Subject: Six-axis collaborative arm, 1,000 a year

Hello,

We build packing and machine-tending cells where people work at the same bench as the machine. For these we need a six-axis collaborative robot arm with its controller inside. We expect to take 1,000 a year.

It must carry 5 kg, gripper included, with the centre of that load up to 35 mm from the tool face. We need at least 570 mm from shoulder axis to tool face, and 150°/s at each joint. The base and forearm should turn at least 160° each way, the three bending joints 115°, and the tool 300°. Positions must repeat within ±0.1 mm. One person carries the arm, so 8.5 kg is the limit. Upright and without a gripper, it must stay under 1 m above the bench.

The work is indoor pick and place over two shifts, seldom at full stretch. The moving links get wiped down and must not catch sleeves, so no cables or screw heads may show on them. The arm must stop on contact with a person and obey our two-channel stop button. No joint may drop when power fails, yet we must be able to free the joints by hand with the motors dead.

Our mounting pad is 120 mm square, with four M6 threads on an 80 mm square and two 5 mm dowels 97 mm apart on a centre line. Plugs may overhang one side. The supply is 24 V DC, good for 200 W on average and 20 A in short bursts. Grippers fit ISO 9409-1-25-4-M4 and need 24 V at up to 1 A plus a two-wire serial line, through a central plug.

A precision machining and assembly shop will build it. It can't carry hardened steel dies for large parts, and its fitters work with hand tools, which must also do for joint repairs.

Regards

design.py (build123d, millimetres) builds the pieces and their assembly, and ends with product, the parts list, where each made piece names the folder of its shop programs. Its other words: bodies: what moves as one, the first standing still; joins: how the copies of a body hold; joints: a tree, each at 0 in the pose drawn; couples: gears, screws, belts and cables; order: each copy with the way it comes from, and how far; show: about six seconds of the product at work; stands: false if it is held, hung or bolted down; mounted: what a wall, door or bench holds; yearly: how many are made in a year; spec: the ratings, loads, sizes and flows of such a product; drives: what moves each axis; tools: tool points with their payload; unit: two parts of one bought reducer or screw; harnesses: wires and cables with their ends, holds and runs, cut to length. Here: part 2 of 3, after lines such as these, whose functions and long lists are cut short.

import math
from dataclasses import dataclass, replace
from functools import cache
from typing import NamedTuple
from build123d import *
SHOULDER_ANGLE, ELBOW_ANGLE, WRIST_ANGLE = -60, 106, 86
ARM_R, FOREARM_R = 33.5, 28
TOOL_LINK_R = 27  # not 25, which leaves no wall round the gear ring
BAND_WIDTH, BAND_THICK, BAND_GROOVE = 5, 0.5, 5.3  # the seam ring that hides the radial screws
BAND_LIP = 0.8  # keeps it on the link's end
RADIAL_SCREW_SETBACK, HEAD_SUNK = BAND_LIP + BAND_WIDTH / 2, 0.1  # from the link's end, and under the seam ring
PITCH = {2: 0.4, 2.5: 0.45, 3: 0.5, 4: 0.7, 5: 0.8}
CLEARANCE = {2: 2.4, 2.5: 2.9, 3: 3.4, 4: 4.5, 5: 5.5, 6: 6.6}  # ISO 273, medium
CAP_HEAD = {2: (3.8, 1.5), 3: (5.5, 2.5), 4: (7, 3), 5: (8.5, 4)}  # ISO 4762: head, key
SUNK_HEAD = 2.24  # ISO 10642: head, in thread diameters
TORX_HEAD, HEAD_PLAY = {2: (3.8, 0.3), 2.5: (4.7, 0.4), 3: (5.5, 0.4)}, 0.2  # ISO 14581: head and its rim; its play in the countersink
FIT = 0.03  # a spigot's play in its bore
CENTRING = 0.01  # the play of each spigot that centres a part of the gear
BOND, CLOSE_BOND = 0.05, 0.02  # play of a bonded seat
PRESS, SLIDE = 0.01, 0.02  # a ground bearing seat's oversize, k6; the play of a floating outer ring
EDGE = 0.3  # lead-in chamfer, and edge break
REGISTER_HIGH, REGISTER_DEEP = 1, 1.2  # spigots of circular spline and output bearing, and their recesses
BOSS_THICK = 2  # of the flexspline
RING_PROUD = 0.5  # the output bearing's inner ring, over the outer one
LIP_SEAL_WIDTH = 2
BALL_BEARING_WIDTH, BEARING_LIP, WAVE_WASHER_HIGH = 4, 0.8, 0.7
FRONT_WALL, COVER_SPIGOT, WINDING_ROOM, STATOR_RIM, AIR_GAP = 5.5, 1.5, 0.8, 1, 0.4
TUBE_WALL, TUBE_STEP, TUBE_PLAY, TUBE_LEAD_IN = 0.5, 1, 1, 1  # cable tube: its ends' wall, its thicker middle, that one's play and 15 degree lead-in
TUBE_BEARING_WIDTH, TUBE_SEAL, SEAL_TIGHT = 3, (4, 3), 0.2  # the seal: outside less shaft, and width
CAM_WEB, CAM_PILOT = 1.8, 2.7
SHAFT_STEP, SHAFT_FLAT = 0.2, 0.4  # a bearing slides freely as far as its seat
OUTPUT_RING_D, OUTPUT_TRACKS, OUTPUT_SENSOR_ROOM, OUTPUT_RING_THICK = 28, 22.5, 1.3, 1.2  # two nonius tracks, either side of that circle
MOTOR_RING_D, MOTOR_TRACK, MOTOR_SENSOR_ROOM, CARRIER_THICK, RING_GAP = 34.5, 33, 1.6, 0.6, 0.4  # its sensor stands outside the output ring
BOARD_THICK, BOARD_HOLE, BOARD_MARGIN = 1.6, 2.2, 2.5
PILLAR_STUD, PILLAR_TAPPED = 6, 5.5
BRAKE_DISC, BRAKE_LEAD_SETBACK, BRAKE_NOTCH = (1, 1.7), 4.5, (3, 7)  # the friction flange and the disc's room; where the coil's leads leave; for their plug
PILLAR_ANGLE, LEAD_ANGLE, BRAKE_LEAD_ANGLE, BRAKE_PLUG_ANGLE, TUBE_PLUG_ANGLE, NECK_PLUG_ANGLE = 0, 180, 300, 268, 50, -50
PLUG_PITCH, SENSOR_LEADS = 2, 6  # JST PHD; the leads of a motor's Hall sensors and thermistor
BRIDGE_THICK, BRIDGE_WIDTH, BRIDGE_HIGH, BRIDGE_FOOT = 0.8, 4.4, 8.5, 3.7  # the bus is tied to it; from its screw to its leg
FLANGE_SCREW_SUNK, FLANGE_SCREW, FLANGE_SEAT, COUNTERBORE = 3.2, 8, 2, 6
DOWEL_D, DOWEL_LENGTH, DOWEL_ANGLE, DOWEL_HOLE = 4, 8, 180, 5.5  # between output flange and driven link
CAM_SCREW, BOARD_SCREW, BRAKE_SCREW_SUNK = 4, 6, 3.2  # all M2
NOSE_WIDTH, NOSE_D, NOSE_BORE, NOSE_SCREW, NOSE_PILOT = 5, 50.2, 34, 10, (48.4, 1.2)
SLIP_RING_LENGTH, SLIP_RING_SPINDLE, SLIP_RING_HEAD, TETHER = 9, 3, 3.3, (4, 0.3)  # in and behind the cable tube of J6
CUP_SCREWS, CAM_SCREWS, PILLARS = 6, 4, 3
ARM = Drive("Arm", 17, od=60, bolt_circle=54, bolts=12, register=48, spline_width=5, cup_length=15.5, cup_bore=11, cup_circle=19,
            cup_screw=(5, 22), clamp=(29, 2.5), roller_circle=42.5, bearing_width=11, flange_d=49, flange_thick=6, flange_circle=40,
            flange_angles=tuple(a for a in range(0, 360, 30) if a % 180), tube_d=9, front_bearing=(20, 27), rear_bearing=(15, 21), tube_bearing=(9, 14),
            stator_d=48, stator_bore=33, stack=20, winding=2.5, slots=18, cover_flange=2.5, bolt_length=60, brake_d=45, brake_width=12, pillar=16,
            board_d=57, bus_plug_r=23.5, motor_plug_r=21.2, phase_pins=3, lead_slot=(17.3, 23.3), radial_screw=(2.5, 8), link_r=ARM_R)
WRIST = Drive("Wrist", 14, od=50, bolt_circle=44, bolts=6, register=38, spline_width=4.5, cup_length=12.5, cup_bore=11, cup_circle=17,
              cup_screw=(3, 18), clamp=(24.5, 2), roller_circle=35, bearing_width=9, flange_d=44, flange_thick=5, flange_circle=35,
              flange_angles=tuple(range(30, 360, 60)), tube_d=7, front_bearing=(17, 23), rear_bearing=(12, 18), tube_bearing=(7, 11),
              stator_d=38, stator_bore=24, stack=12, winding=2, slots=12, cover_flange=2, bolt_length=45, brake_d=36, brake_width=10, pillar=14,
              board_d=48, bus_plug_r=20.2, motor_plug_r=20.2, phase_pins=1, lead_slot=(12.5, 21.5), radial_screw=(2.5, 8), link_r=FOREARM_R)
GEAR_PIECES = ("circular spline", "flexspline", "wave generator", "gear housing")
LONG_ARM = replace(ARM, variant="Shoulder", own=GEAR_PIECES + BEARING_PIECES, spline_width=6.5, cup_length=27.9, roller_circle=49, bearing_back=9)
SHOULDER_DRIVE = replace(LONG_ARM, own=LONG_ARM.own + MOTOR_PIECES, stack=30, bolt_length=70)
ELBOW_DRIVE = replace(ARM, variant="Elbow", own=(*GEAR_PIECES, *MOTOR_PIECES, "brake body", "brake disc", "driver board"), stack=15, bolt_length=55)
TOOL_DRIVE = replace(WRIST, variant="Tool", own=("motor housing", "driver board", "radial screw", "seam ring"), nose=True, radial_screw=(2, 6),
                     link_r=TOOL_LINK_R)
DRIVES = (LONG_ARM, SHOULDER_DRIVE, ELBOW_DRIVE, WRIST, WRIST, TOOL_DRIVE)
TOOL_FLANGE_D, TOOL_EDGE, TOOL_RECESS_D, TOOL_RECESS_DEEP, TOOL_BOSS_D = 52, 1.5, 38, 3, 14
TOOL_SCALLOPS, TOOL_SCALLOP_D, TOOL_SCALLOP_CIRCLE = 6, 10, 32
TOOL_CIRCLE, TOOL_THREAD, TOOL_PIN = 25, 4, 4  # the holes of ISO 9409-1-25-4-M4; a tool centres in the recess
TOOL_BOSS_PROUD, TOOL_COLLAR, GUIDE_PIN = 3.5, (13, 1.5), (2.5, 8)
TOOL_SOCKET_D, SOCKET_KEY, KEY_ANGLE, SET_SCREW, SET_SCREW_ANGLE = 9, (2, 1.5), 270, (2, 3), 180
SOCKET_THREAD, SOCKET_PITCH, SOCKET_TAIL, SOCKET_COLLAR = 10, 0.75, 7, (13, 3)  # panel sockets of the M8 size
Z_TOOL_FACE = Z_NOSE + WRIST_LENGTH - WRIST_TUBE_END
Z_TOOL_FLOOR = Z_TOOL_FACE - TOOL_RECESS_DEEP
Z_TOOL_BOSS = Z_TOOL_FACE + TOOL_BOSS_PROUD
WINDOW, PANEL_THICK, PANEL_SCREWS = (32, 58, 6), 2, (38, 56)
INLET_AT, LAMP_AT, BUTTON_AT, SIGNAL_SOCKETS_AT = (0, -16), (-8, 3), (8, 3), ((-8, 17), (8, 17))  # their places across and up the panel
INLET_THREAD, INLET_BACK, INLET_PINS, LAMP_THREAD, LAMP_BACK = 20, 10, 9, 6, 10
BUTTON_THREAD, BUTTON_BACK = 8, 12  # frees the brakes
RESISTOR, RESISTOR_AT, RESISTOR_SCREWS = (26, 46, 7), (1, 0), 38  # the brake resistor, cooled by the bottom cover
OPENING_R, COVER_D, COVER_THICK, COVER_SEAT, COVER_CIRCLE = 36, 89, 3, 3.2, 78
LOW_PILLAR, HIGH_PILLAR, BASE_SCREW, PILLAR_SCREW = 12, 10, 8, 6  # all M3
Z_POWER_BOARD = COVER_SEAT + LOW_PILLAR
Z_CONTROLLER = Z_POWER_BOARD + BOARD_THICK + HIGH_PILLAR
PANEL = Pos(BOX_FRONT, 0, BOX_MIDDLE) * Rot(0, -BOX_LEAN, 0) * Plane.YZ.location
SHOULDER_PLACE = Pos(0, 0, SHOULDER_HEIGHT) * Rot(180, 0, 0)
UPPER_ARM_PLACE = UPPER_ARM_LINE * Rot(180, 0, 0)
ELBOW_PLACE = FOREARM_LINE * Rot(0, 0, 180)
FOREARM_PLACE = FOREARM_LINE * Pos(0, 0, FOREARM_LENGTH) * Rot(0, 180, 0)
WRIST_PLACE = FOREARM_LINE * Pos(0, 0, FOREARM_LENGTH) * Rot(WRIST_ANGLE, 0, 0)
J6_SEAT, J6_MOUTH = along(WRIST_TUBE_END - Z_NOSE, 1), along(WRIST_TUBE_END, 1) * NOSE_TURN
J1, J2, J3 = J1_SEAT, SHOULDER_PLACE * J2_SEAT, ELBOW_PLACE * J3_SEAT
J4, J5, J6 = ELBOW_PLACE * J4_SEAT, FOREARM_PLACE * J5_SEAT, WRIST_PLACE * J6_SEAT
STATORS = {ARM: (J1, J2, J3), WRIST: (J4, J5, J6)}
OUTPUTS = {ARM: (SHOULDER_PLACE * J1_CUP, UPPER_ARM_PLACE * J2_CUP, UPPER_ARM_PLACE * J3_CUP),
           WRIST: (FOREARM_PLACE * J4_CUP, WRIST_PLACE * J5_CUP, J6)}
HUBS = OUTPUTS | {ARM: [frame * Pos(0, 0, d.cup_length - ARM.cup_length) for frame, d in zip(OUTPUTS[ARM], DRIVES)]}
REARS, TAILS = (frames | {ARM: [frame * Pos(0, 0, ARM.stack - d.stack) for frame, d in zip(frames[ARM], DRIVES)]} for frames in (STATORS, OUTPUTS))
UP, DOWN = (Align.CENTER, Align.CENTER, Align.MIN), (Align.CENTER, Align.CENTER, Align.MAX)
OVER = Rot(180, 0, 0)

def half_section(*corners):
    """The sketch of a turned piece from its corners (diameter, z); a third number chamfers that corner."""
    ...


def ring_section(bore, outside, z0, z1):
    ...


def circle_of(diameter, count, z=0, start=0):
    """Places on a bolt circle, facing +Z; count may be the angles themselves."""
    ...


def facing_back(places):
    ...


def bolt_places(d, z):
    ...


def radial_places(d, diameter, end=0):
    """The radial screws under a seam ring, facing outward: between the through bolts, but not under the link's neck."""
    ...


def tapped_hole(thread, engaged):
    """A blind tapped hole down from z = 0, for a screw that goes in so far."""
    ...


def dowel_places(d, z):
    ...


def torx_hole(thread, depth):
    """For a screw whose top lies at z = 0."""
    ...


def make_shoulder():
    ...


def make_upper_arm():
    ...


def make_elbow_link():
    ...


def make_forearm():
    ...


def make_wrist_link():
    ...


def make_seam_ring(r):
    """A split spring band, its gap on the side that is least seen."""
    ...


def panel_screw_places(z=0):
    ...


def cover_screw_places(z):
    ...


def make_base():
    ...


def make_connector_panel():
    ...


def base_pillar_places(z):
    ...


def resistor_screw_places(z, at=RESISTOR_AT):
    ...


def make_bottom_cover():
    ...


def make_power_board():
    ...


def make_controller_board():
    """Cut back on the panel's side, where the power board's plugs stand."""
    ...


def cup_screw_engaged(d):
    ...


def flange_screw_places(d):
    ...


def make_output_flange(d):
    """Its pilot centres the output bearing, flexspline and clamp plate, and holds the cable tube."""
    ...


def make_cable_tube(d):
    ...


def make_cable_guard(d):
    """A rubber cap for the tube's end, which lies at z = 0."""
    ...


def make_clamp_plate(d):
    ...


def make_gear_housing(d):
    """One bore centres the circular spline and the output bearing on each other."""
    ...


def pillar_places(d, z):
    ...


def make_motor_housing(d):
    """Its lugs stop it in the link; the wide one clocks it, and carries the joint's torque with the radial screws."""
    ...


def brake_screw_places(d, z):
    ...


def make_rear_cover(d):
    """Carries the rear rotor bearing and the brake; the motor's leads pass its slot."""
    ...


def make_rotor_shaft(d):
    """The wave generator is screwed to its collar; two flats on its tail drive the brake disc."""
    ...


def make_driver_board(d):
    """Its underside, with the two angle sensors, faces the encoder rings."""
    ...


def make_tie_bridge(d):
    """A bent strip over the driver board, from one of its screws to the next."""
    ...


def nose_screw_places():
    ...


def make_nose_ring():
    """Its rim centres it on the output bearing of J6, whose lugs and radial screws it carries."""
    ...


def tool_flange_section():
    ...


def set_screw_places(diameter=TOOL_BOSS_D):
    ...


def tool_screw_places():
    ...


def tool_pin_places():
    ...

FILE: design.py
def make_tool_flange():
    """A rim with scallops round a sunk face, and a boss in which a key clocks the tool socket to the dowel hole."""
    with BuildPart() as flange:
        revolve(tool_flange_section(), Axis.Z)
        with BuildSketch(Plane.XY.offset(Z_TOOL_FLOOR)):
            Circle(TOOL_RECESS_D / 2)
            with PolarLocations(TOOL_SCALLOP_CIRCLE / 2, TOOL_SCALLOPS):
                Circle(TOOL_SCALLOP_D / 2)
            Circle(TOOL_BOSS_D / 2, mode=Mode.SUBTRACT)
        extrude(amount=TOOL_RECESS_DEEP, mode=Mode.SUBTRACT)
        rim = flange.faces().filter_by(Plane.XY).sort_by_distance((TOOL_FLANGE_D / 2, 0, Z_TOOL_FACE))[0]
        chamfer(rim.inner_wires().edges(), EDGE)
        with Locations(*tool_screw_places()):
            Hole(TOOL_THREAD / 2)
        with Locations(*tool_pin_places()):
            Cylinder(TOOL_PIN / 2, Z_TOOL_FLOOR - WRIST.z_output, align=DOWN, mode=Mode.SUBTRACT)
        with Locations(*circle_of(TOOL_BOSS_D, 1, Z_TOOL_BOSS, KEY_ANGLE)):
            Box(TOOL_BOSS_D / 2, *SOCKET_KEY, align=DOWN, mode=Mode.SUBTRACT)
        with Locations(*set_screw_places()):
            Cylinder(SET_SCREW[0] / 2, TOOL_BOSS_D / 2, mode=Mode.SUBTRACT)
        with Locations(*facing_back(circle_of(WRIST.cup_circle, CUP_SCREWS, WRIST.z_output))):
            add(tapped_hole(WRIST.cup_screw[0], cup_screw_engaged(WRIST)), mode=Mode.SUBTRACT)
    return flange.part


# ================================================================ drives: bought units
def make_circular_spline(d):
    """The fine teeth of the gear are drawn as smooth faces"""
    bore, spigot, w = 1.002 * d.pitch_d, d.register - CENTRING, d.spline_width
    with BuildPart() as ring:
        revolve(half_section((bore, -REGISTER_HIGH), (spigot, -REGISTER_HIGH, EDGE), (spigot, 0), (d.od - FIT, 0, EDGE), (d.od - FIT, w, EDGE), (spigot, w),
                             (spigot, w + REGISTER_HIGH, EDGE), (bore, w + REGISTER_HIGH)), Axis.Z)
        with Locations(*bolt_places(d, 0)):
            Hole(3.5 / 2)
    return ring.part


def make_flexspline(d):
    teeth, outside, inside, boss = 0.993 * d.pitch_d, 0.98 * d.pitch_d, 0.957 * d.pitch_d, d.clamp[0] - 1.8
    end, top = d.cup_length, d.cup_length - BOSS_THICK
    with BuildPart() as cup:
        revolve(half_section((inside, 0), (teeth, 0), (teeth, d.spline_width), (outside, d.spline_width + 0.5), (outside, end - 0.6, 1), (boss, end - 0.6),
                             (boss, end), (d.cup_bore, end), (d.cup_bore, top), (boss, top), (boss, end - 1), (inside, end - 1, 0.8)), Axis.Z)
        with Locations(*circle_of(d.cup_circle, CUP_SCREWS, end)):
            Hole(CLEARANCE[d.cup_screw[0]] / 2)
    return cup.part


def make_wave_generator(d):
    """Cam and flexible bearing; the oval of a few tenths is left out"""
    outside, balls, ball, w = 0.95 * d.pitch_d, 0.82 * d.pitch_d, 0.07 * d.pitch_d, d.spline_width
    web = CAM_PILOT + CAM_WEB
    with BuildPart() as cam:
        revolve(half_section((d.collar_d + CENTRING, 0), (outside, 0), (outside, w), (balls + 0.8 * ball, w), (balls + 0.8 * ball, w / 2),
                             (balls - 0.8 * ball, w / 2), (balls - 0.8 * ball, w), (d.shaft_bore, w), (d.shaft_bore, CAM_PILOT),
                             (d.collar_d + CENTRING, CAM_PILOT)), Axis.Z)
        revolve(ring_section(0, d.collar_d + 2, web, w + 1), Axis.Z, mode=Mode.SUBTRACT)
        with Locations(*circle_of(balls, 23, w / 2)):
            Sphere(ball / 2)
        with Locations(*circle_of(d.cam_circle, CAM_SCREWS, web)):
            add(torx_hole(2, CAM_WEB), mode=Mode.SUBTRACT)
    return cam.part


def roller_track(d, diameter):
    """The V of the crossed rollers, from the back of the bearing to its front."""
    half = (d.bearing_width - LIP_SEAL_WIDTH) / 2
    middle, roller = d.cup_length + half, half - 1.3
    return (diameter, middle - roller), (diameter + 2 * roller, middle), (diameter, middle + roller)


def outer_ring_holes(d):
    return circle_of(d.bolt_circle, 12, d.z_bearing_back, 180 / d.bolts)


def outer_ring_tapped(d):
    """Where the ring reaches back, its threads end short of the rollers."""
    return d.bearing_back - 2 if d.bearing_back else d.bearing_width


def make_output_bearing_outer_ring(d):
    bore, seal, back, front = d.roller_circle + 0.5, d.roller_circle + 4, d.z_bearing_back, d.z_bearing_front
    spigot, floor = d.register - CENTRING, max(back, d.cup_length - RING_PROUD)
    with BuildPart() as ring:
        revolve(half_section((bore, floor), *roller_track(d, bore), (bore, front - LIP_SEAL_WIDTH), (seal, front - LIP_SEAL_WIDTH), (seal, front),
                             (d.od - FIT, front, EDGE), (d.od - FIT, back, EDGE), (spigot, back), (spigot, back - REGISTER_HIGH, 0.2),
                             (d.register - 1.6, back - REGISTER_HIGH), (d.register - 1.6, floor)), Axis.Z)
        if d is WRIST:  # a step for the nose ring
            revolve(ring_section(NOSE_PILOT[0] - CENTRING, d.od, front - NOSE_PILOT[1] - EDGE, front), Axis.Z, mode=Mode.SUBTRACT)
        with Locations(*outer_ring_holes(d)):
            Cylinder(3 / 2, outer_ring_tapped(d), align=UP, mode=Mode.SUBTRACT)
    return ring.part


def make_output_bearing_inner_ring(d):
    """The row of crossed rollers is one ridge on this ring"""
    outside, seal, z_seal = d.roller_circle - 0.5, d.roller_circle - 2, d.z_bearing_front - LIP_SEAL_WIDTH - 0.3
    rollers = roller_track(d, d.roller_circle + 0.44)
    with BuildPart() as ring:
        revolve(half_section((d.cup_bore, d.cup_length), (outside, d.cup_length), (outside, rollers[0][1]), *rollers, (outside, rollers[-1][1]),
                             (outside, z_seal), (seal, z_seal), (seal, d.z_output), (d.cup_bore, d.z_output, 0.5)), Axis.Z)
        with Locations(*circle_of(d.cup_circle, CUP_SCREWS, d.z_output)):
            Hole(CLEARANCE[d.cup_screw[0]] / 2)
    return ring.part


def make_lip_seal(d):
    lip, outside, front = d.roller_circle - 2, d.roller_circle + 4, d.z_bearing_front
    back = front - LIP_SEAL_WIDTH
    with BuildPart() as seal:
        revolve(half_section((outside, front), (outside, back), (outside - 1.4, back), (outside - 1.4, front - 0.7), (lip + 2.4, front - 0.7),
                             (lip + 1.4, back + 0.1), (lip, back + 0.4), (lip + 1.2, front)), Axis.Z)
    return seal.part


def ball_track(diameter, width):
    ball = 0.3 * width - 0.5
    return (diameter, -width / 2 + ball), (diameter + 2 * ball, -width / 2), (diameter, -width / 2 - ball)


def make_ball_bearing_outer_ring(bore, outside, width=BALL_BEARING_WIDTH):
    inside, corner = (bore + outside) / 2 + 0.3, EDGE if bore > 10 else 0.1
    with BuildPart() as ring:
        revolve(half_section((inside, 0), *ball_track(inside, width), (inside, -width), (outside, -width, corner), (outside, 0, corner)), Axis.Z)
    return ring.part


def make_ball_bearing_inner_ring(bore, outside, width=BALL_BEARING_WIDTH):
    """The row of balls is one ridge on this ring"""
    shoulder, balls, corner = (bore + outside) / 2 - 0.5, ball_track((bore + outside) / 2 + 0.24, width), EDGE if bore > 10 else 0.1
    with BuildPart() as ring:
        revolve(half_section((shoulder, 0), (shoulder, balls[0][1]), *balls, (shoulder, balls[-1][1]), (shoulder, -width),
                             (bore, -width, corner), (bore, 0, corner)), Axis.Z)
    return ring.part


def make_wave_washer(d):
    """A plain ring of its fitted height; it is 1.2 high when free"""
    with BuildPart() as washer:
        revolve(ring_section(d.rear_bearing[1] - 2.5, d.rear_bearing[1] - 0.5, d.z_washer, d.z_washer + WAVE_WASHER_HIGH), Axis.Z)
    return washer.part


def make_stator(d):
    with BuildPart() as stack:
        revolve(half_section((d.stator_bore, d.z_stack), (d.stator_d, d.z_stack, EDGE), (d.stator_d, d.z_stack - d.stack), (d.stator_bore, d.z_stack - d.stack)), Axis.Z)
        with Locations(*circle_of(d.stator_bore, d.slots, d.z_stack)):
            Box(2, 1.2, d.stack, align=DOWN, mode=Mode.SUBTRACT)  # slot mouths
    return stack.part


def make_windings(d):
    inside, outside = d.stator_bore + 2.4, d.stator_d - 2 * (STATOR_RIM + 0.6)
    with BuildPart() as windings:
        for root, tip in ((d.z_stack, d.z_stack + d.winding), (d.z_stack - d.stack, d.z_leads)):
            revolve(half_section((inside, root), (outside, root), (outside, tip, 0.7), (inside, tip, 0.7)), Axis.Z)
            with Locations(*circle_of((inside + outside) / 2, d.slots, tip, 180 / d.slots)):
                Box(outside - inside, 0.6, d.winding, mode=Mode.SUBTRACT)  # between the coils
    return windings.part


def make_rotor(d):
    """Its hub bears on the front bearing's inner ring."""
    outside, front, back = d.stator_bore - 2 * AIR_GAP, d.z_stack + 0.5, d.z_stack - d.stack - 0.5
    hub = d.z_front_bearing - BALL_BEARING_WIDTH
    with BuildPart() as rotor:
        revolve(half_section((d.rotor_seat + BOND, hub), (d.collar_d, hub), (d.collar_d, front), (outside, front), (outside, back), (d.rotor_seat + BOND, back)), Axis.Z)
        with Locations(*circle_of(outside, d.slots + 2, front)):
            Box(3, 0.5, front - back, align=DOWN, mode=Mode.SUBTRACT)  # between the magnets
    return rotor.part


def make_brake_body(d):
    """Friction flange, armature, springs and coil, with notches for the motor's plug and its own, and a grommet for its leads."""
    bore, z, back = d.tail_d + 4, d.z_brake, d.z_brake - d.brake_width
    with BuildPart() as body:
        revolve(half_section((bore, z), (d.brake_d, z), (d.brake_d, back, EDGE), (bore, back), (bore, z - sum(BRAKE_DISC)),
                             (d.disc_d + 1, z - sum(BRAKE_DISC)), (d.disc_d + 1, z - BRAKE_DISC[0]), (bore, z - BRAKE_DISC[0])), Axis.Z)
        with Locations(*brake_screw_places(d, back)):
            CounterBoreHole(CLEARANCE[2] / 2, 4.2 / 2, BRAKE_SCREW_SUNK)
        with Locations(*circle_of(2 * (d.lead_r - PLUG_PITCH), 1, z, LEAD_ANGLE)):
            Box(8, d.slot_length, d.brake_width, align=(Align.MIN, Align.CENTER, Align.MAX), mode=Mode.SUBTRACT)
        with Locations(*circle_of(d.brake_d, 1, z, BRAKE_PLUG_ANGLE)):
            Box(2 * BRAKE_NOTCH[0], BRAKE_NOTCH[1], d.brake_width, align=DOWN, mode=Mode.SUBTRACT)
        with Locations(brake_lead_place(d)):
            Box(2, 4, 3, align=UP)
    return body.part


def brake_lead_place(d):
    """The coil's leads leave along its -Z, round the brake's rim."""
    return Rot(0, 0, BRAKE_LEAD_ANGLE) * Plane((d.brake_d / 2 + 1.5, 0, d.z_brake - BRAKE_LEAD_SETBACK), (0, 0, 1), (0, 1, 0)).location


def make_brake_disc(d):
    """Drawn released, with a tenth of air on each side."""
    with BuildPart() as disc:
        revolve(ring_section(0, d.tail_d + 3, d.z_brake - EDGE, d.z_brake_hub), Axis.Z)
        revolve(ring_section(0, d.disc_d, d.z_brake - BRAKE_DISC[0] - 0.1, d.z_brake - sum(BRAKE_DISC) + 0.1), Axis.Z)
        with BuildSketch(Plane.XY.offset(d.z_brake)):
            Circle((d.tail_d + FIT) / 2)
            Rectangle(d.tail_d - 2 * SHAFT_FLAT + FIT, 2 * d.tail_d, mode=Mode.INTERSECT)
        extrude(amount=-d.pillar, mode=Mode.SUBTRACT)
    return disc.part


def make_motor_encoder_ring(d):
    """A track of 43 pole pairs on a dished carrier, which stops on the shaft's end and holds the tube bearing."""
    hub, seat, plate, inside = d.tail_d + 2, d.tube_bearing[1] + SLIDE, d.z_carrier + CARRIER_THICK, 2 * MOTOR_TRACK - MOTOR_RING_D
    face, lip = d.z_board + MOTOR_SENSOR_ROOM, d.z_shaft_end - RING_GAP
    with BuildPart() as ring:
        revolve(half_section((d.tail_d + BOND, d.z_brake_hub), (hub, d.z_brake_hub), (hub, plate), (MOTOR_RING_D, plate), (MOTOR_RING_D, face),
                             (inside, face), (inside, d.z_carrier), (seat, d.z_carrier, EDGE), (seat, lip), (seat - 1.2, lip),
                             (seat - 1.2, d.z_shaft_end), (d.tail_d + BOND, d.z_shaft_end)), Axis.Z)
    return ring.part


def make_output_encoder_ring(d):
    """Tracks of 32 and 31 pole pairs on a steel disc. Its hub is pressed on up to the tube bearing, and has a groove for a puller."""
    bore, nose, back, end = d.tube_d - CENTRING - PRESS, d.tube_d + 1.4, d.z_output_ring + OUTPUT_RING_THICK, d.z_hub_end
    with BuildPart() as ring:
        revolve(half_section((bore, d.z_carrier, 0.2), (nose, d.z_carrier), (nose, back), (OUTPUT_RING_D, back), (OUTPUT_RING_D, d.z_output_ring),
                             (nose, d.z_output_ring), (nose, end + 0.7), (d.hub_d, end + 0.7), (d.hub_d, end), (bore, end)), Axis.Z)
    return ring.part


def make_slip_ring_rotor():
    """The capsule, pushed into the cable tube of J6 up to its collar."""
    end, sleeve, bore = WRIST.z_tube_end, WRIST.tube_d - 2 * TUBE_WALL + 2 * PRESS, SLIP_RING_SPINDLE + BOND
    with BuildPart() as capsule:
        revolve(half_section((0, end + SLIP_RING_LENGTH), (sleeve, end + SLIP_RING_LENGTH, EDGE), (sleeve, end), (WRIST.tube_d, end),
                             (WRIST.tube_d, end - 1), (bore, end - 1), (bore, end + SLIP_RING_LENGTH - 2), (0, end + SLIP_RING_LENGTH - 2)), Axis.Z)
    return capsule.part


def make_slip_ring_stator():
    """Its spindle, with a spring tether that goes under one screw of the driver board."""
    d, (width, t) = WRIST, TETHER
    head, tip, board, screw = d.z_tube_end - 1.3, d.z_tube_end + SLIP_RING_LENGTH - 2.2, d.z_board - BOARD_THICK, d.pillar_circle / 2
    leg, end = screw - width / 2 - 0.5, screw + width / 2
    with BuildPart() as spindle:
        revolve(half_section((0, tip), (SLIP_RING_SPINDLE, tip), (SLIP_RING_SPINDLE, head), (d.tube_d, head),
                             (d.tube_d, d.z_tube_end - SLIP_RING_HEAD, EDGE), (0, d.z_tube_end - SLIP_RING_HEAD)), Axis.Z)
        with BuildSketch(Plane.XZ):
            Polygon((1, head), (1, head - t), (leg, head - t), (leg, board - t), (end, board - t), (end, board), (leg - t, board), (leg - t, head), align=None)
        extrude(amount=width / 2, both=True)
        with Locations((screw, 0, board)):
            Hole(CLEARANCE[2] / 2)
    return spindle.part


# ================================================================ standard parts
@cache
def make_cap_screw(thread, length):
    """ISO 4762"""
    head, key = CAP_HEAD[thread]
    with BuildPart() as screw:
        revolve(half_section((0, -length), (thread, -length, 0.12 * thread), (thread, 0), (head, 0), (head, thread, 0.1 * thread), (0, thread)), Axis.Z)
        with BuildSketch(Plane.XY.offset(thread)):
            RegularPolygon(key / 2, 6, major_radius=False)
        extrude(amount=-0.55 * thread, mode=Mode.SUBTRACT)
    return screw.part


@cache
def make_sunk_screw(thread, length):
    """ISO 10642"""
    head = SUNK_HEAD * thread
    with BuildPart() as screw:
        revolve(half_section((0, -length), (thread, -length, 0.1 * thread), (thread, (thread - head) / 2), (head, 0), (0, 0)), Axis.Z)
        with BuildSketch():
            RegularPolygon(thread / 3, 6, major_radius=False)
        extrude(amount=-0.44 * thread, mode=Mode.SUBTRACT)
    return screw.part


@cache
def make_torx_screw(thread, length):
    """ISO 14581; its recess is drawn as a hexagon"""
    head, rim = TORX_HEAD[thread]
    with BuildPart() as screw:
        revolve(half_section((0, -length), (thread, -length, 0.1 * thread), (thread, (thread - head) / 2 - rim), (head, -rim), (head, 0), (0, 0)), Axis.Z)
        with BuildSketch():
            RegularPolygon(0.45 * thread, 6)
        extrude(amount=-0.3 * thread, mode=Mode.SUBTRACT)
    return screw.part


def make_set_screw():
    """ISO 4026"""
    thread, length = SET_SCREW
    with BuildPart() as screw:
        revolve(half_section((0, -length), (thread, -length, 0.12 * thread), (thread, 0), (0, 0)), Axis.Z)
        with BuildSketch():
            RegularPolygon(0.45, 6, major_radius=False)
        extrude(amount=-0.6 * thread, mode=Mode.SUBTRACT)
    return screw.part


def make_dowel():
    """ISO 2338"""
    with BuildPart() as pin:
        revolve(half_section((0, 0), (DOWEL_D, 0, 0.4), (DOWEL_D, DOWEL_LENGTH, 0.4), (0, DOWEL_LENGTH)), Axis.Z)
    return pin.part


def make_pillar(thread, height, stud):
    """A hexagon standoff, tapped at the top; without a stud it is tapped through."""
    with BuildPart() as pillar:
        with BuildSketch():
            RegularPolygon({2: 4, 3: 5.5}[thread] / 2, 6, major_radius=False, rotation=30)
        extrude(amount=height)
        with Locations((0, 0, height)):
            Cylinder(thread / 2, PILLAR_TAPPED if stud else height, align=DOWN, mode=Mode.SUBTRACT)
        if stud:
            Cylinder(thread / 2, stud, align=DOWN)
    return pillar.part


def make_tube_seal(d):
    """A shaft seal in the rotor shaft, its lip toward the gear's grease; drawn free."""
    lip, outside, back = d.land_d - SEAL_TIGHT, d.land_d + TUBE_SEAL[0] + SEAL_TIGHT / 2, CAM_PILOT - TUBE_SEAL[1]
    with BuildPart() as seal:
        revolve(half_section((outside, back, 0.2), (outside, CAM_PILOT), (outside - 1.2, CAM_PILOT), (outside - 1.2, back + 0.8), (lip + 2, back + 0.8),
                             (lip + 1.2, CAM_PILOT - 0.4), (lip, CAM_PILOT - 0.7), (lip + 1, back)), Axis.Z)
    return seal.part


def make_panel_nut(thread):
    with BuildPart() as nut:
        with BuildSketch():
            RegularPolygon(0.55 * thread + 0.7, 6, major_radius=False, rotation=0 if thread == INLET_THREAD else 30)
            Circle(thread / 2, mode=Mode.SUBTRACT)
        extrude(amount=2)
    return nut.part


def make_signal_socket():
    """Four contacts in an M8 shell; its collar seats on z = 0."""
    collar, high = SOCKET_COLLAR
    with BuildPart() as socket:
        revolve(half_section((0, -SOCKET_TAIL), (SOCKET_THREAD, -SOCKET_TAIL), (SOCKET_THREAD, 0), (collar, 0), (collar, high, 0.5), (8, high), (8, -3),
                             (5.4, -3), (5.4, high), (0, high)), Axis.Z)
        with Locations(*circle_of(3.5, 4, high, 45)):
            Cylinder(0.5, 5, align=DOWN, mode=Mode.SUBTRACT)
    return socket.part


def make_tool_socket():
    """Four unevenly spaced contacts round a guide pin; a key under its collar, and a flat for the set screw."""
    collar, high = TOOL_COLLAR
    pin, tip, tail = GUIDE_PIN[0], high + GUIDE_PIN[1], TOOL_SOCKET_D - FIT
    with BuildPart() as socket:
        revolve(half_section((0, -SOCKET_TAIL), (tail, -SOCKET_TAIL, EDGE), (tail, 0), (collar, 0), (collar, high, 0.5), (pin, high),
                             (pin, tip, 0.4), (0, tip)), Axis.Z)
        with Locations(*circle_of(6, (45, 135, 215, 325), high)):
            Cylinder(0.8, 5, align=DOWN, mode=Mode.SUBTRACT)
        with Locations(*circle_of(TOOL_SOCKET_D + 1, 1, 0, KEY_ANGLE)):
            Box(2.4, SOCKET_KEY[0] - FIT, SOCKET_KEY[1] - EDGE, align=DOWN)
        with Locations(*circle_of(TOOL_BOSS_D, 1, -SET_SCREW[0], SET_SCREW_ANGLE)):
            Box(2 * SET_SCREW[1], tail, SET_SCREW[0] + 0.4, mode=Mode.SUBTRACT)
    return socket.part


def make_power_inlet():
    """Takes a GX20 plug; its flange bears on the panel's back, at z = 0."""
    with BuildPart() as inlet:
        revolve(half_section((0, -INLET_BACK), (INLET_THREAD, -INLET_BACK, 1), (INLET_THREAD, -2.5), (24, -2.5), (24, 0), (INLET_THREAD, 0),
                             (INLET_THREAD, 13, 0.5), (17, 13), (17, 1), (0, 1)), Axis.Z)
        with Locations(*circle_of(INLET_PINS, 4, 1, 45)):
            Cylinder(1.25, 9, align=UP)
    return inlet.part


def make_status_lamp():
    with BuildPart() as lamp:
        revolve(half_section((0, -LAMP_BACK), (LAMP_THREAD, -LAMP_BACK), (LAMP_THREAD, 0), (7.5, 0), (7.5, 1.5, 0.7), (4, 1.5), (3, 2.2), (0, 2.2)), Axis.Z)
    return lamp.part


def make_release_button():
    """It lies sunk in its bezel, so that nothing presses it by chance."""
    with BuildPart() as button:
        revolve(half_section((0, -BUTTON_BACK), (BUTTON_THREAD, -BUTTON_BACK), (BUTTON_THREAD, 0), (11, 0), (11, 2, 0.7), (7, 2), (7, 1.4), (0, 1.4)), Axis.Z)
    return button.part


def make_brake_resistor():
    with BuildPart() as resistor:
        Box(*RESISTOR, align=UP)
        chamfer(resistor.edges().filter_by(Axis.Y).group_by(Axis.Z)[-1], 1)
        with Locations(*resistor_screw_places(0, (0, 0))):
            Hole(3 / 2)
    return resistor.part


# ================================================================ assembly
def at(frames, piece, places=(Location(),)):
    """Copies of a piece in each of the frames, drive by drive."""
    return [frame * place * piece for frame in frames for place in places]


def cup_screws(d):
    return at(HUBS[d], make_cap_screw(*d.cup_screw), facing_back(circle_of(d.cup_circle, CUP_SCREWS, d.z_clamp)))


def through_bolts(d, frames):
    return at(frames, make_cap_screw(3, d.bolt_length), facing_back(bolt_places(d, d.z_brake)))


def cam_screws(d):
    return at(STATORS[d], make_torx_screw(2, CAM_SCREW), circle_of(d.cam_circle, CAM_SCREWS, CAM_PILOT + CAM_WEB))


def brake_screws(d):
    return at(REARS[d], make_cap_screw(2, d.brake_width), brake_screw_places(d, d.z_brake - d.brake_width + BRAKE_SCREW_SUNK))


def board_screws(d, frames):
    """The first two also hold the tie bridge; at J6, the first holds the slip ring's tether."""
    under = (TETHER[1], 0, 0) if d.nose else (BRIDGE_THICK, BRIDGE_THICK, 0)
    return at(frames, make_cap_screw(2, BOARD_SCREW), [place * Pos(0, 0, t) for place, t in zip(pillar_places(d, d.z_board - BOARD_THICK), under)])


def bridge_place(d):
    """Its +X points to the first pillar, and its +Y to the axis."""
    return Rot(0, 0, PILLAR_ANGLE + 180 / PILLARS - 90) * Pos(0, d.bridge_r, d.z_board - BOARD_THICK) * OVER


def radial_screws(d, mouths):
    return at(mouths, make_torx_screw(*d.radial_screw), radial_places(d, 2 * (d.link_r - BAND_THICK - HEAD_SUNK)))


FLANGED = {ARM: HUBS[ARM], WRIST: HUBS[WRIST][:2]}  # J6 has the tool flange instead
MOUTHS = (J1, J2, J3, J4, J5, WRIST_PLACE * J6_MOUTH)
BANDS = [mouth * Rot(0, 0, gap) * Pos(0, 0, -BAND_LIP) for mouth, gap in zip(MOUTHS, (135, 15, 15, 330, 30, 210))]
ON_PANEL = PANEL * Pos(0, 0, PANEL_THICK)

if __name__ == "__main__":
    assembly = Compound(children=[
        make_base(),  # Base-1
        SHOULDER_PLACE * make_shoulder(),  # Shoulder-1
        UPPER_ARM_PLACE * make_upper_arm(),  # Upper arm-1
        ELBOW_PLACE * make_elbow_link(),  # Elbow link-1
        FOREARM_PLACE * make_forearm(),  # Forearm-1
        WRIST_PLACE * make_wrist_link(),  # Wrist link-1
        J6 * make_tool_flange(),  # Tool flange-1
        J6 * Pos(0, 0, Z_TOOL_BOSS) * make_tool_socket(),  # Tool socket-1
        J6 * set_screw_places()[0] * make_set_screw(),  # Socket screw-1
        J6 * make_slip_ring_rotor(),  # Slip ring rotor-1
        J6 * make_slip_ring_stator(),  # Slip ring stator-1
        J6 * make_nose_ring(),  # Nose ring-1
        *at([J6], make_torx_screw(3, NOSE_SCREW), nose_screw_places()),  # Nose screw
        *at(BANDS[:3], make_seam_ring(ARM_R)),  # Arm seam ring
        *at(BANDS[3:5], make_seam_ring(FOREARM_R)),  # Wrist seam ring
        BANDS[5] * make_seam_ring(TOOL_LINK_R),  # Tool seam ring-1
        *radial_screws(ARM, MOUTHS[:3]),  # Arm radial screw
        *radial_screws(WRIST, MOUTHS[3:5]),  # Wrist radial screw
        *radial_screws(TOOL_DRIVE, MOUTHS[5:]),  # Tool radial screw

        *at((J1, J2), make_circular_spline(LONG_ARM)),  # Shoulder circular spline
        *at(OUTPUTS[ARM][:2], make_flexspline(LONG_ARM)),  # Shoulder flexspline
        *at((J1, J2), make_wave_generator(LONG_ARM)),  # Shoulder wave generator
        *at((J1, J2), make_gear_housing(LONG_ARM)),  # Shoulder gear housing
        *at((J1, J2), make_output_bearing_outer_ring(LONG_ARM)),  # Shoulder output bearing outer ring
        *at(OUTPUTS[ARM][:2], make_output_bearing_inner_ring(LONG_ARM)),  # Shoulder output bearing inner ring
        *at((J1, J2), make_lip_seal(LONG_ARM)),  # Shoulder lip seal
        J3 * make_circular_spline(ARM),  # Elbow circular spline-1
        OUTPUTS[ARM][2] * make_flexspline(ARM),  # Elbow flexspline-1
        J3 * make_wave_generator(ARM),  # Elbow wave generator-1
        J3 * make_gear_housing(ARM),  # Elbow gear housing-1
        J3 * make_output_bearing_outer_ring(ARM),  # Arm output bearing outer ring-1
        OUTPUTS[ARM][2] * make_output_bearing_inner_ring(ARM),  # Arm output bearing inner ring-1
        J3 * make_lip_seal(ARM),  # Arm lip seal-1
        *at(STATORS[WRIST], make_circular_spline(WRIST)),  # Wrist circular spline
        *at(OUTPUTS[WRIST], make_flexspline(WRIST)),  # Wrist flexspline
        *at(STATORS[WRIST], make_wave_generator(WRIST)),  # Wrist wave generator
        *at(STATORS[WRIST], make_gear_housing(WRIST)),  # Wrist gear housing
        *at(STATORS[WRIST], make_output_bearing_outer_ring(WRIST)),  # Wrist output bearing outer ring
        *at(OUTPUTS[WRIST], make_output_bearing_inner_ring(WRIST)),  # Wrist output bearing inner ring
        *at(STATORS[WRIST], make_lip_seal(WRIST)),  # Wrist lip seal

        J1 * make_motor_housing(LONG_ARM),  # Arm motor housing-1
        J1 * make_rotor_shaft(LONG_ARM),  # Arm rotor shaft-1
        J1 * make_stator(LONG_ARM),  # Arm motor stator-1
        J1 * make_windings(LONG_ARM),  # Arm motor windings-1
        J1 * make_rotor(LONG_ARM),  # Arm motor rotor-1
        OUTPUTS[ARM][0] * make_cable_tube(LONG_ARM),  # Arm cable tube-1
        *through_bolts(LONG_ARM, [J1]),  # Arm through bolt
        J2 * make_motor_housing(SHOULDER_DRIVE),  # Shoulder motor housing-1
        J2 * make_rotor_shaft(SHOULDER_DRIVE),  # Shoulder rotor shaft-1
        J2 * make_stator(SHOULDER_DRIVE),  # Shoulder motor stator-1
        J2 * make_windings(SHOULDER_DRIVE),  # Shoulder motor windings-1
        J2 * make_rotor(SHOULDER_DRIVE),  # Shoulder motor rotor-1
        OUTPUTS[ARM][1] * make_cable_tube(SHOULDER_DRIVE),  # Shoulder cable tube-1
        *through_bolts(SHOULDER_DRIVE, [J2]),  # Shoulder through bolt
        J3 * make_motor_housing(ELBOW_DRIVE),  # Elbow motor housing-1
        J3 * make_rotor_shaft(ELBOW_DRIVE),  # Elbow rotor shaft-1
        J3 * make_stator(ELBOW_DRIVE),  # Elbow motor stator-1
        J3 * make_windings(ELBOW_DRIVE),  # Elbow motor windings-1
        J3 * make_rotor(ELBOW_DRIVE),  # Elbow motor rotor-1
        OUTPUTS[ARM][2] * make_cable_tube(ELBOW_DRIVE),  # Elbow cable tube-1
        *through_bolts(ELBOW_DRIVE, [J3]),  # Elbow through bolt
        *at((J4, J5), make_motor_housing(WRIST)),  # Wrist motor housing
        J6 * make_motor_housing(TOOL_DRIVE),  # Tool motor housing-1
        *at(STATORS[WRIST], make_rotor_shaft(WRIST)),  # Wrist rotor shaft
        *at(STATORS[WRIST], make_stator(WRIST)),  # Wrist motor stator
        *at(STATORS[WRIST], make_windings(WRIST)),  # Wrist motor windings
        *at(STATORS[WRIST], make_rotor(WRIST)),  # Wrist motor rotor
        *at(OUTPUTS[WRIST], make_cable_tube(WRIST)),  # Wrist cable tube
        *through_bolts(WRIST, STATORS[WRIST]),  # Wrist through bolt

        *at(FLANGED[ARM], make_output_flange(ARM)),  # Arm output flange

        *at(FLANGED[ARM], make_cap_screw(3, FLANGE_SCREW), flange_screw_places(ARM)),  # Arm flange screw
        *at(FLANGED[ARM], make_dowel(), dowel_places(ARM, ARM.z_ledge - DOWEL_LENGTH / 2)),  # Flange dowel
        *at(TAILS[ARM], make_cable_guard(ARM), [Pos(0, 0, ARM.z_tube_end) * OVER]),  # Arm cable guard
        *at(FLANGED[ARM], make_cable_guard(ARM), [Pos(0, 0, ARM.z_tube_front)]),  # Arm cable guard
        *at(HUBS[ARM], make_clamp_plate(ARM)),  # Arm clamp plate
        *cup_screws(ARM),  # Arm cup screw
        *at(STATORS[ARM], make_ball_bearing_outer_ring(*ARM.front_bearing), [Pos(0, 0, ARM.z_front_bearing)]),  # Arm front bearing outer ring
        *at(STATORS[ARM], make_ball_bearing_inner_ring(*ARM.front_bearing), [Pos(0, 0, ARM.z_front_bearing)]),  # Arm front bearing inner ring
        *at(STATORS[ARM], make_tube_seal(ARM)),  # Arm tube seal
        *cam_screws(ARM),  # Cam screw
        *at(REARS[ARM], make_ball_bearing_outer_ring(*ARM.rear_bearing), [Pos(0, 0, ARM.z_rear_bearing)]),  # Arm rear bearing outer ring
        *at(REARS[ARM], make_ball_bearing_inner_ring(*ARM.rear_bearing), [Pos(0, 0, ARM.z_rear_bearing)]),  # Arm rear bearing inner ring
        *at(REARS[ARM], make_wave_washer(ARM)),  # Arm wave washer
        *at(REARS[ARM], make_rear_cover(ARM)),  # Arm rear cover
        *at(REARS[ARM][:2], make_brake_body(ARM)),  # Arm brake body
        *at(REARS[ARM][:2], make_brake_disc(ARM)),  # Arm brake disc
        J3 * make_brake_body(ELBOW_DRIVE),  # Elbow brake body-1
        J3 * make_brake_disc(ELBOW_DRIVE),  # Elbow brake disc-1
        *brake_screws(ARM),  # Arm brake screw
        *at(REARS[ARM], make_motor_encoder_ring(ARM)),  # Arm motor encoder ring
        *at(REARS[ARM], make_ball_bearing_outer_ring(*ARM.tube_bearing, TUBE_BEARING_WIDTH), [Pos(0, 0, ARM.z_tube_bearing)]),  # Arm tube bearing outer ring
        *at(TAILS[ARM], make_ball_bearing_inner_ring(*ARM.tube_bearing, TUBE_BEARING_WIDTH), [Pos(0, 0, ARM.z_tube_bearing)]),  # Arm tube bearing inner ring
        *at(TAILS[ARM], make_output_encoder_ring(ARM)),  # Arm output encoder ring
        *at(REARS[ARM], make_pillar(2, ARM.pillar, PILLAR_STUD), pillar_places(ARM, ARM.z_brake)),  # Arm pillar
        *at(REARS[ARM][:2], make_driver_board(ARM), [Pos(0, 0, ARM.z_board) * OVER]),  # Arm driver board
        J3 * Pos(0, 0, ELBOW_DRIVE.z_board) * OVER * make_driver_board(ELBOW_DRIVE),  # Elbow driver board-1
        *at(REARS[ARM], make_tie_bridge(ARM), [bridge_place(ARM)]),  # Arm tie bridge
        *board_screws(ARM, REARS[ARM]),  # Board screw

        *at(FLANGED[WRIST], make_output_flange(WRIST)),  # Wrist output flange
        *at(FLANGED[WRIST], make_cap_screw(3, FLANGE_SCREW), flange_screw_places(WRIST)),  # Wrist flange screw
        *at(FLANGED[WRIST], make_dowel(), dowel_places(WRIST, WRIST.z_ledge - DOWEL_LENGTH / 2)),  # Flange dowel
        *at(TAILS[WRIST][:2], make_cable_guard(WRIST), [Pos(0, 0, WRIST.z_tube_end) * OVER]),  # Wrist cable guard
        *at(FLANGED[WRIST], make_cable_guard(WRIST), [Pos(0, 0, WRIST.z_tube_front)]),  # Wrist cable guard
        *at(HUBS[WRIST], make_clamp_plate(WRIST)),  # Wrist clamp plate
        *cup_screws(WRIST),  # Wrist cup screw
        *at(STATORS[WRIST], make_ball_bearing_outer_ring(*WRIST.front_bearing), [Pos(0, 0, WRIST.z_front_bearing)]),  # Wrist front bearing outer ring
        *at(STATORS[WRIST], make_ball_bearing_inner_ring(*WRIST.front_bearing), [Pos(0, 0, WRIST.z_front_bearing)]),  # Wrist front bearing inner ring
        *at(STATORS[WRIST], make_tube_seal(WRIST)),  # Wrist tube seal
        *cam_screws(WRIST),  # Cam screw
        *at(REARS[WRIST], make_ball_bearing_outer_ring(*WRIST.rear_bearing), [Pos(0, 0, WRIST.z_rear_bearing)]),  # Wrist rear bearing outer ring
        *at(REARS[WRIST], make_ball_bearing_inner_ring(*WRIST.rear_bearing), [Pos(0, 0, WRIST.z_rear_bearing)]),  # Wrist rear bearing inner ring
        *at(REARS[WRIST], make_wave_washer(WRIST)),  # Wrist wave washer
        *at(REARS[WRIST], make_rear_cover(WRIST)),  # Wrist rear cover
        *at(REARS[WRIST], make_brake_body(WRIST)),  # Wrist brake body
        *at(REARS[WRIST], make_brake_disc(WRIST)),  # Wrist brake disc
        *brake_screws(WRIST),  # Wrist brake screw
        *at(REARS[WRIST], make_motor_encoder_ring(WRIST)),  # Wrist motor encoder ring
        *at(REARS[WRIST], make_ball_bearing_outer_ring(*WRIST.tube_bearing, TUBE_BEARING_WIDTH), [Pos(0, 0, WRIST.z_tube_bearing)]),  # Wrist tube bearing outer ring
        *at(TAILS[WRIST], make_ball_bearing_inner_ring(*WRIST.tube_bearing, TUBE_BEARING_WIDTH), [Pos(0, 0, WRIST.z_tube_bearing)]),  # Wrist tube bearing inner ring
        *at(TAILS[WRIST], make_output_encoder_ring(WRIST)),  # Wrist output encoder ring
        *at(REARS[WRIST], make_pillar(2, WRIST.pillar, PILLAR_STUD), pillar_places(WRIST, WRIST.z_brake)),  # Wrist pillar
        *at(REARS[WRIST][:2], make_driver_board(WRIST), [Pos(0, 0, WRIST.z_board) * OVER]),  # Wrist driver board
        J6 * Pos(0, 0, TOOL_DRIVE.z_board) * OVER * make_driver_board(TOOL_DRIVE),  # Tool driver board-1
        *at(REARS[WRIST][:2], make_tie_bridge(WRIST), [bridge_place(WRIST)]),  # Wrist tie bridge
        *board_screws(WRIST, REARS[WRIST][:2]),  # Board screw
        *board_screws(TOOL_DRIVE, [J6]),  # Board screw

        PANEL * make_connector_panel(),  # Connector panel-1
        *at([ON_PANEL], make_cap_screw(3, BASE_SCREW), panel_screw_places()),  # Panel screw
        PANEL * Pos(INLET_AT) * make_power_inlet(),  # Power inlet-1
        ON_PANEL * Pos(INLET_AT) * make_panel_nut(INLET_THREAD),  # Inlet nut-1
        ON_PANEL * Pos(SIGNAL_SOCKETS_AT[0]) * make_signal_socket(),  # Stop socket-1
        ON_PANEL * Pos(SIGNAL_SOCKETS_AT[1]) * make_signal_socket(),  # Ethernet socket-1
        *at([PANEL], make_panel_nut(SOCKET_THREAD), [Pos(place) * OVER for place in SIGNAL_SOCKETS_AT]),  # Socket nut
        ON_PANEL * Pos(LAMP_AT) * make_status_lamp(),  # Status lamp-1
        PANEL * Pos(LAMP_AT) * OVER * make_panel_nut(LAMP_THREAD),  # Lamp nut-1
        ON_PANEL * Pos(BUTTON_AT) * make_release_button(),  # Release button-1
        PANEL * Pos(BUTTON_AT) * OVER * make_panel_nut(BUTTON_THREAD),  # Button nut-1
        Pos(0, 0, COVER_SEAT - COVER_THICK) * make_bottom_cover(),  # Bottom cover-1
        *at(cover_screw_places(COVER_SEAT - COVER_THICK), make_sunk_screw(3, BASE_SCREW)),  # Cover screw
        *at(facing_back(base_pillar_places(COVER_SEAT - COVER_THICK)), make_sunk_screw(3, PILLAR_SCREW)),  # Pillar screw
        Pos(*RESISTOR_AT, COVER_SEAT) * make_brake_resistor(),  # Brake resistor-1
        *at(resistor_screw_places(COVER_SEAT - COVER_THICK), make_sunk_screw(3, BASE_SCREW)),  # Resistor screw
        *at(facing_back(base_pillar_places(Z_POWER_BOARD)), make_pillar(3, LOW_PILLAR, PILLAR_STUD)),  # Low pillar
        Pos(0, 0, Z_POWER_BOARD) * make_power_board(),  # Power board-1
        *at(base_pillar_places(Z_POWER_BOARD + BOARD_THICK), make_pillar(3, HIGH_PILLAR, 0)),  # High pillar
        Pos(0, 0, Z_CONTROLLER) * make_controller_board(),  # Controller board-1
        *at(base_pillar_places(Z_CONTROLLER + BOARD_THICK), make_cap_screw(3, PILLAR_SCREW)),  # Controller screw
    ])


# ================================================================ the product
LINKS = ("base", "shoulder", "upper arm", "elbow link", "forearm", "wrist link", "tool flange")
SATIN = "satin aluminium"


def point(frame, x=0, y=0, z=0):
    return list((frame * Pos(x, y, z)).position)


def way(frame, x=0, y=0, z=0):
    return list((frame * Pos(x, y, z)).position - frame.position)


@dataclass
class Joint:
    """One axis, and the names of the copies in its drive."""
    number: int
    name: str
    rated: float
    peak: float
    speed: float
    pose: float = 0

    def __post_init__(self):
        self.drive = DRIVES[self.number - 1]
        self.frame = (*STATORS[ARM], *STATORS[WRIST])[self.number - 1]
        self.parent, self.child = LINKS[self.number - 1:self.number + 1]
        self.sense = -1 if self.number == 3 else 1  # the elbow's motor rides in the link that it lifts
        self.holder, self.driven = (self.parent, self.child)[::self.sense]
        self.front, self.back = way(self.frame, z=1), way(self.frame, z=-1)
        self.axis = [1, 0, 0] if self.pose else self.front
        self.flanged = not self.drive.nose
        self.flange = self.one("output flange") if self.flanged else "Tool flange-1"
        family = sum(d.name == self.drive.name and not d.nose for d in DRIVES)
        self.guards = [f"{self.drive.name} cable guard-{self.batch('cable guard') + k}" for k in (1, 1 + family) if self.flanged]
        self.flange_screws = self.many("flange screw", len(self.drive.flange_angles))
        self.dowel = f"Flange dowel-{self.number}"
        self.cam_screws = numbered("Cam screw", CAM_SCREWS, self.number - 1)
        self.board_screws = numbered("Board screw", PILLARS, self.number - 1)
        self.spline, self.flexspline, self.cam, self.gear_housing = self.each(*GEAR_PIECES)
        self.tube, self.band, self.board, self.bridge = self.each("cable tube", "seam ring", "driver board", "tie bridge")
        self.bolts = self.many("through bolt", self.drive.bolts)

    def batch(self, piece):
        return sum(d.called(piece) == self.drive.called(piece) for d in DRIVES[:self.number - 1])

    def one(self, piece):
        return self.many(piece, 1)[0]

    def each(self, *pieces):
        return [self.one(piece) for piece in pieces]

    def many(self, piece, count):
        return numbered(self.drive.called(piece), count, self.batch(piece))


def numbered(piece, count, batch=0):
    return [f"{piece}-{batch * count + k + 1}" for k in range(count)]


RATIO = 100
# Lasting and peak torque lie within each gear's average and start-stop limits: 51 and 70, 27.8 and 37, 10.8 and 19 N m.
# The gears are sold by the torque at which they reach their rated life, 31, 16 and 7.4 N m: that is 2.7 kg held at full reach without end.
# Load diagram: 5 kg with its centre up to 35 mm from the tool face, 4.7 kg at 50 mm, 3.7 kg at 100 mm.
JOINTS = (Joint(1, "base turn", 50, 70, 180),
          Joint(2, "shoulder", 50, 70, 180, SHOULDER_ANGLE),
          Joint(3, "elbow", 27.8, 37, 225, ELBOW_ANGLE),
          Joint(4, "forearm roll", 10, 19, 225),
          Joint(5, "wrist pitch", 10, 19, 225, WRIST_ANGLE),
          Joint(6, "tool roll", 10, 19, 225))


def made(name, material, finish, **more):
    return {name: {"folder": name.lower().replace(" ", "_"), "material": material, "finish": finish, **more}}


def bought(name, sold_as, material, finish, grams, **more):
    return {name: {"bought": sold_as, "material": material, "finish": finish, "grams": grams, **more}}


def thread(diameter, pitch, z0, z1, male=False, place=Location()):
    return {"male": male, "d": diameter, "pitch": pitch, "from": point(place, z=z0), "to": point(place, z=z1)}


def locked(screw):
    """Tightened to 0.5 N m in M2, 2 in M3 (1.6 in a casting) and 9 in M5."""
    return {"bought": f"{screw} {'12.9' if screw.startswith('ISO4762') else '10.9'} thread lock"}


def torx_screw(name, size, length):
    """Tightened to 0.35 N m in M2, 0.8 in M2.5 and 1.3 in M3."""
    head, rim = TORX_HEAD[size]
    return bought(name, f"countersunk Torx screw ISO 14581 M{size} x {length}, 10.9, thread lock", "steel", "blackened steel",
                  round(7.85e-3 * make_torx_screw(size, length).volume, 2), threads=[thread(size, PITCH[size], (size - head) / 2 - rim, -length, True)])


def gear_set(d, cup, rating, grams):
    sold_as = f"strain wave reducer, {cup} component set {d.size}, {RATIO} to 1, {rating}, hollow wave generator"
    return (bought(d.called("circular spline"), sold_as, "ductile iron", "grey steel", grams[0])
            | bought(d.called("flexspline"), sold_as, "alloy steel", "bright steel", grams[1])
            | bought(d.called("wave generator"), sold_as, "bearing steel", "bright steel", grams[2])
            | made(d.called("gear housing"), "aluminium 6061-T6", "aluminium"))


# Output bearings, motors, brakes, encoder rings and tool socket come from their makers to these sizes, not from a stock list
def output_bearing(d, moment, static, grams):
    sold_as = (f"crossed roller bearing {d.cup_bore} x {d.od} x {d.bearing_width + d.bearing_back}, bolted, with lip seal, "
               f"roller circle {d.roller_circle}, {moment} N m, {static} at rest")
    return (bought(d.called("output bearing outer ring"), sold_as, "bearing steel", "ground steel", grams[0],
                   threads=[thread(3, PITCH[3], 0, outer_ring_tapped(d), place=hole) for hole in outer_ring_holes(d)])
            | bought(d.called("output bearing inner ring"), sold_as, "bearing steel", "ground steel", grams[1])
            | bought(d.called("lip seal"), sold_as, "rubber NBR", "black rubber", 1))


def motor(d, torque, rpm, grams):
    """A motor, and the pieces whose length follows its stack."""
    sold_as = f"frameless torque motor {d.stator_d} x {d.stack}, 24 V, {torque} N m, {rpm} rpm, with Hall sensors and thermistor"
    return (bought(d.called("motor stator"), sold_as, "laminated silicon steel", "steel", grams[0])
            | bought(d.called("motor windings"), sold_as, "copper, potted", "copper", grams[1])
            | bought(d.called("motor rotor"), sold_as, "steel ring with neodymium magnets", "nickel", grams[2])
            | made(d.called("motor housing"), "aluminium 6061-T6", "aluminium")
            | made(d.called("rotor shaft"), "alloy steel 42CrMo4", "blackened steel")
            | made(d.called("cable tube"), "stainless steel 420", "stainless steel")
            | {d.called("through bolt"): locked(f"ISO4762 M3x{d.bolt_length}")})


def brake(d, torque, grams):
    """It slips before its gear's start-stop limit. The driver pulls it open with 24 V and holds it with half of that."""
    sold_as = f"spring-applied brake {torque} N m, 24 V, {d.brake_d} x {d.brake_width}"
    return (bought(d.called("brake body"), sold_as, "mild steel S235", "zinc steel", grams[0])
            | bought(d.called("brake disc"), sold_as, "steel hub, disc with linings", "black linings", grams[1]))


def pillar(name, size, height, grams):
    return bought(name, f"male-female hexagon standoff M{size} x {height} + {PILLAR_STUD}, brass", "brass", "brass", grams,
                  threads=[thread(size, PITCH[size], 0, -PILLAR_STUD, True), thread(size, PITCH[size], height, height - PILLAR_TAPPED)])


def drive_pieces(d):
    """What all drives of one size share."""
    n = d.name
    pieces = (made(f"{n} output flange", "aluminium 7075-T6", "aluminium") | made(f"{n} rear cover", "aluminium 6061-T6", "aluminium")
              | made(f"{n} clamp plate", "steel C45", "blackened steel") | made(f"{n} cable guard", "rubber NBR", "black rubber")
              | made(f"{n} driver board", "FR4", "green plastic") | made(f"{n} tie bridge", "stainless steel 304", "stainless steel")
              | bought(f"{n} motor encoder ring", f"multipole magnetic encoder ring {MOTOR_RING_D}, 43 pole pairs, on a steel carrier",
                       "steel, bonded magnet", "blackened steel", 6)
              | bought(f"{n} output encoder ring", f"absolute magnetic encoder ring {OUTPUT_RING_D} x {d.tube_d}, nonius tracks of 32 and 31 pole pairs",
                       "steel, bonded magnet", "blackened steel", 5)
              | bought(f"{n} wave washer", f"wave spring washer for a bearing {d.rear_bearing[1]} across, 25 N", "spring steel", "bright steel", 0.2, flexible=True)
              | bought(f"{n} tube seal", f"rotary shaft lip seal G {d.land_d} x {d.land_d + TUBE_SEAL[0]} x {TUBE_SEAL[1]}, to 10 m/s",
                       "rubber NBR", "black rubber", 0.4)
              | pillar(f"{n} pillar", 2, d.pillar, 1.5) | torx_screw(f"{n} radial screw", *d.radial_screw)
              | {f"{n} flange screw": locked(f"ISO4762 M3x{FLANGE_SCREW}"),
                 f"{n} cup screw": locked("ISO4762 M{}x{}".format(*d.cup_screw)),
                 f"{n} brake screw": locked(f"ISO4762 M2x{d.brake_width}")})
    for end, (bore, outside), width in (("front", d.front_bearing, BALL_BEARING_WIDTH), ("rear", d.rear_bearing, BALL_BEARING_WIDTH),
                                        ("tube", d.tube_bearing, TUBE_BEARING_WIDTH)):
        number = {7: "MR117-ZZ", 9: "679", 12: "6701-2RS", 15: "6702-2RS", 17: "6703-2RS", 20: "6704-2RS"}[bore]
        for ring in ("outer", "inner"):
            pieces |= bought(f"{n} {end} bearing {ring} ring", f"thin section ball bearing {bore} x {outside} x {width}, {number}",
                             "bearing steel", "ground steel", round((outside ** 2 - bore ** 2) * width / 450, 1))
    return pieces


def panel_part(name, sold_as, grams, size, pitch, z0, z1, finish="nickel"):
    return bought(name, sold_as, "brass, nickel plated", finish, grams, threads=[thread(size, pitch, z0, z1, True)])


def panel_nut(name, size, pitch):
    return bought(name, f"panel nut M{size} x {pitch}", "brass, nickel plated", "nickel", size / 10, threads=[thread(size, pitch, 0, 2)])


PIECES = (drive_pieces(ARM) | drive_pieces(WRIST)
          | motor(LONG_ARM, 0.7, 3000, (147, 19, 72)) | motor(SHOULDER_DRIVE, 1.05, 3000, (220, 19, 106))
          | motor(ELBOW_DRIVE, 0.52, 3750, (110, 19, 55)) | motor(WRIST, 0.2, 3750, (62, 11, 20))
          | brake(ARM, 0.7, (98, 8)) | brake(ELBOW_DRIVE, 0.36, (98, 8)) | brake(WRIST, 0.18, (48, 5))
          | output_bearing(LONG_ARM, 85, 210, (129, 154)) | output_bearing(ARM, 64, 160, (100, 110)) | output_bearing(WRIST, 41, 105, (56, 59))
          | gear_set(LONG_ARM, "cup", "high torque, 31 N m", (75, 30, 45))
          | gear_set(ELBOW_DRIVE, "short cup", "16 N m", (48, 20, 34))
          | gear_set(WRIST, "short cup", "7.4 N m", (33, 12, 19))
          | made("Tool flange", "aluminium 7075-T6", SATIN) | made("Nose ring", "aluminium 6061-T6", "aluminium")
          | made("Tool motor housing", "aluminium 6061-T6", "aluminium") | torx_screw("Tool radial screw", *TOOL_DRIVE.radial_screw)
          | made("Elbow driver board", "FR4", "green plastic") | made("Tool driver board", "FR4", "green plastic")
          | made("Connector panel", "aluminium 5052-H32", SATIN) | made("Bottom cover", "aluminium 5052-H32", SATIN)
          | made("Power board", "FR4", "green plastic") | made("Controller board", "FR4", "green plastic")
          | panel_part("Power inlet", "screw-locking panel inlet M20, rear mounted, 4 pins, 10 A each", 19, INLET_THREAD, 1, 0, 13)
          | panel_part("Stop socket", "circular connector M8 A, 4 pins, panel, with leads, 30 V, 3 A", 6, SOCKET_THREAD, SOCKET_PITCH, 0, -SOCKET_TAIL)
          | panel_part("Ethernet socket", "circular connector M8 D, 4 pins, panel, with leads", 6, SOCKET_THREAD, SOCKET_PITCH, 0, -SOCKET_TAIL)
          | bought("Tool socket", "blind-mate circular connector, keyed, 4 pins and hardened guide pin, 30 V, 3 A", "brass, nickel plated", "grey steel", 5)
          | panel_part("Release button", "panel push button 8 mm, momentary, with leads, 24 V, 0.1 A", 4, BUTTON_THREAD, 0.75, 0, -BUTTON_BACK)
          | panel_part("Status lamp", "panel indicator lamp 6 mm, LED, 3 V, 10 mA", 2, LAMP_THREAD, 0.5, 0, -LAMP_BACK)
          | panel_nut("Inlet nut", INLET_THREAD, 1) | panel_nut("Socket nut", SOCKET_THREAD, SOCKET_PITCH) | panel_nut("Lamp nut", LAMP_THREAD, 0.5)
          | panel_nut("Button nut", BUTTON_THREAD, 0.75)
          | bought("Brake resistor", "flat wirewound braking resistor 2.2 ohm, 500 J a pulse, with thermal fuse and leads", "aluminium, ceramic", "aluminium", 22,
                   threads=[thread(3, PITCH[3], 0, -RESISTOR[2], place=hole) for hole in resistor_screw_places(0, (0, 0))])
          | torx_screw("Cam screw", 2, CAM_SCREW) | torx_screw("Nose screw", 3, NOSE_SCREW)
          | pillar("Low pillar", 3, LOW_PILLAR, 2)
          | bought("High pillar", f"hexagon standoff M3 x {HIGH_PILLAR}, brass", "brass", "brass", 2, threads=[thread(3, PITCH[3], 0, HIGH_PILLAR)])
          | {"Flange dowel": {"bought": f"ISO2338 {DOWEL_D}x{DOWEL_LENGTH}"}, "Board screw": locked(f"ISO4762 M2x{BOARD_SCREW}"),
             "Socket screw": {"bought": "ISO4026 M{}x{} thread lock".format(*SET_SCREW)}, "Panel screw": locked(f"ISO4762 M3x{BASE_SCREW}"),
             "Cover screw": locked(f"ISO10642 M3x{BASE_SCREW}"), "Pillar screw": locked(f"ISO10642 M3x{PILLAR_SCREW}"),
             "Controller screw": locked(f"ISO4762 M3x{PILLAR_SCREW}"), "Resistor screw": locked(f"ISO10642 M3x{BASE_SCREW}")})
for part in ("rotor", "stator"):
    PIECES |= bought(f"Slip ring {part}", "capsule slip ring 6 mm, 4 ways, 2 A, with spring tether and leads", "stainless steel, plastic", "stainless steel", 1)
for casting in LINKS[:-1]:  # the foundry solution treats and ages each to T6 before it is machined
    PIECES |= made(casting.capitalize(), "aluminium A356", SATIN)
for size in ("Arm", "Wrist", "Tool"):
    PIECES |= made(f"{size} seam ring", "stainless spring steel 301", "stainless steel", flexible=True)


def fixed_copies(j):
    """What stands still in the link that holds the drive."""
    return [j.spline, j.gear_housing, j.band, j.bridge if j.flanged else "Slip ring stator-1", *j.bolts, *j.board_screws,
            *j.many("radial screw", j.drive.bolts - 1), *j.many("brake screw", PILLARS), *j.many("pillar", PILLARS),
            *j.each("output bearing outer ring", "lip seal", "motor housing", "front bearing outer ring", "motor stator", "motor windings",
                    "rear bearing outer ring", "wave washer", "rear cover", "brake body", "driver board")]
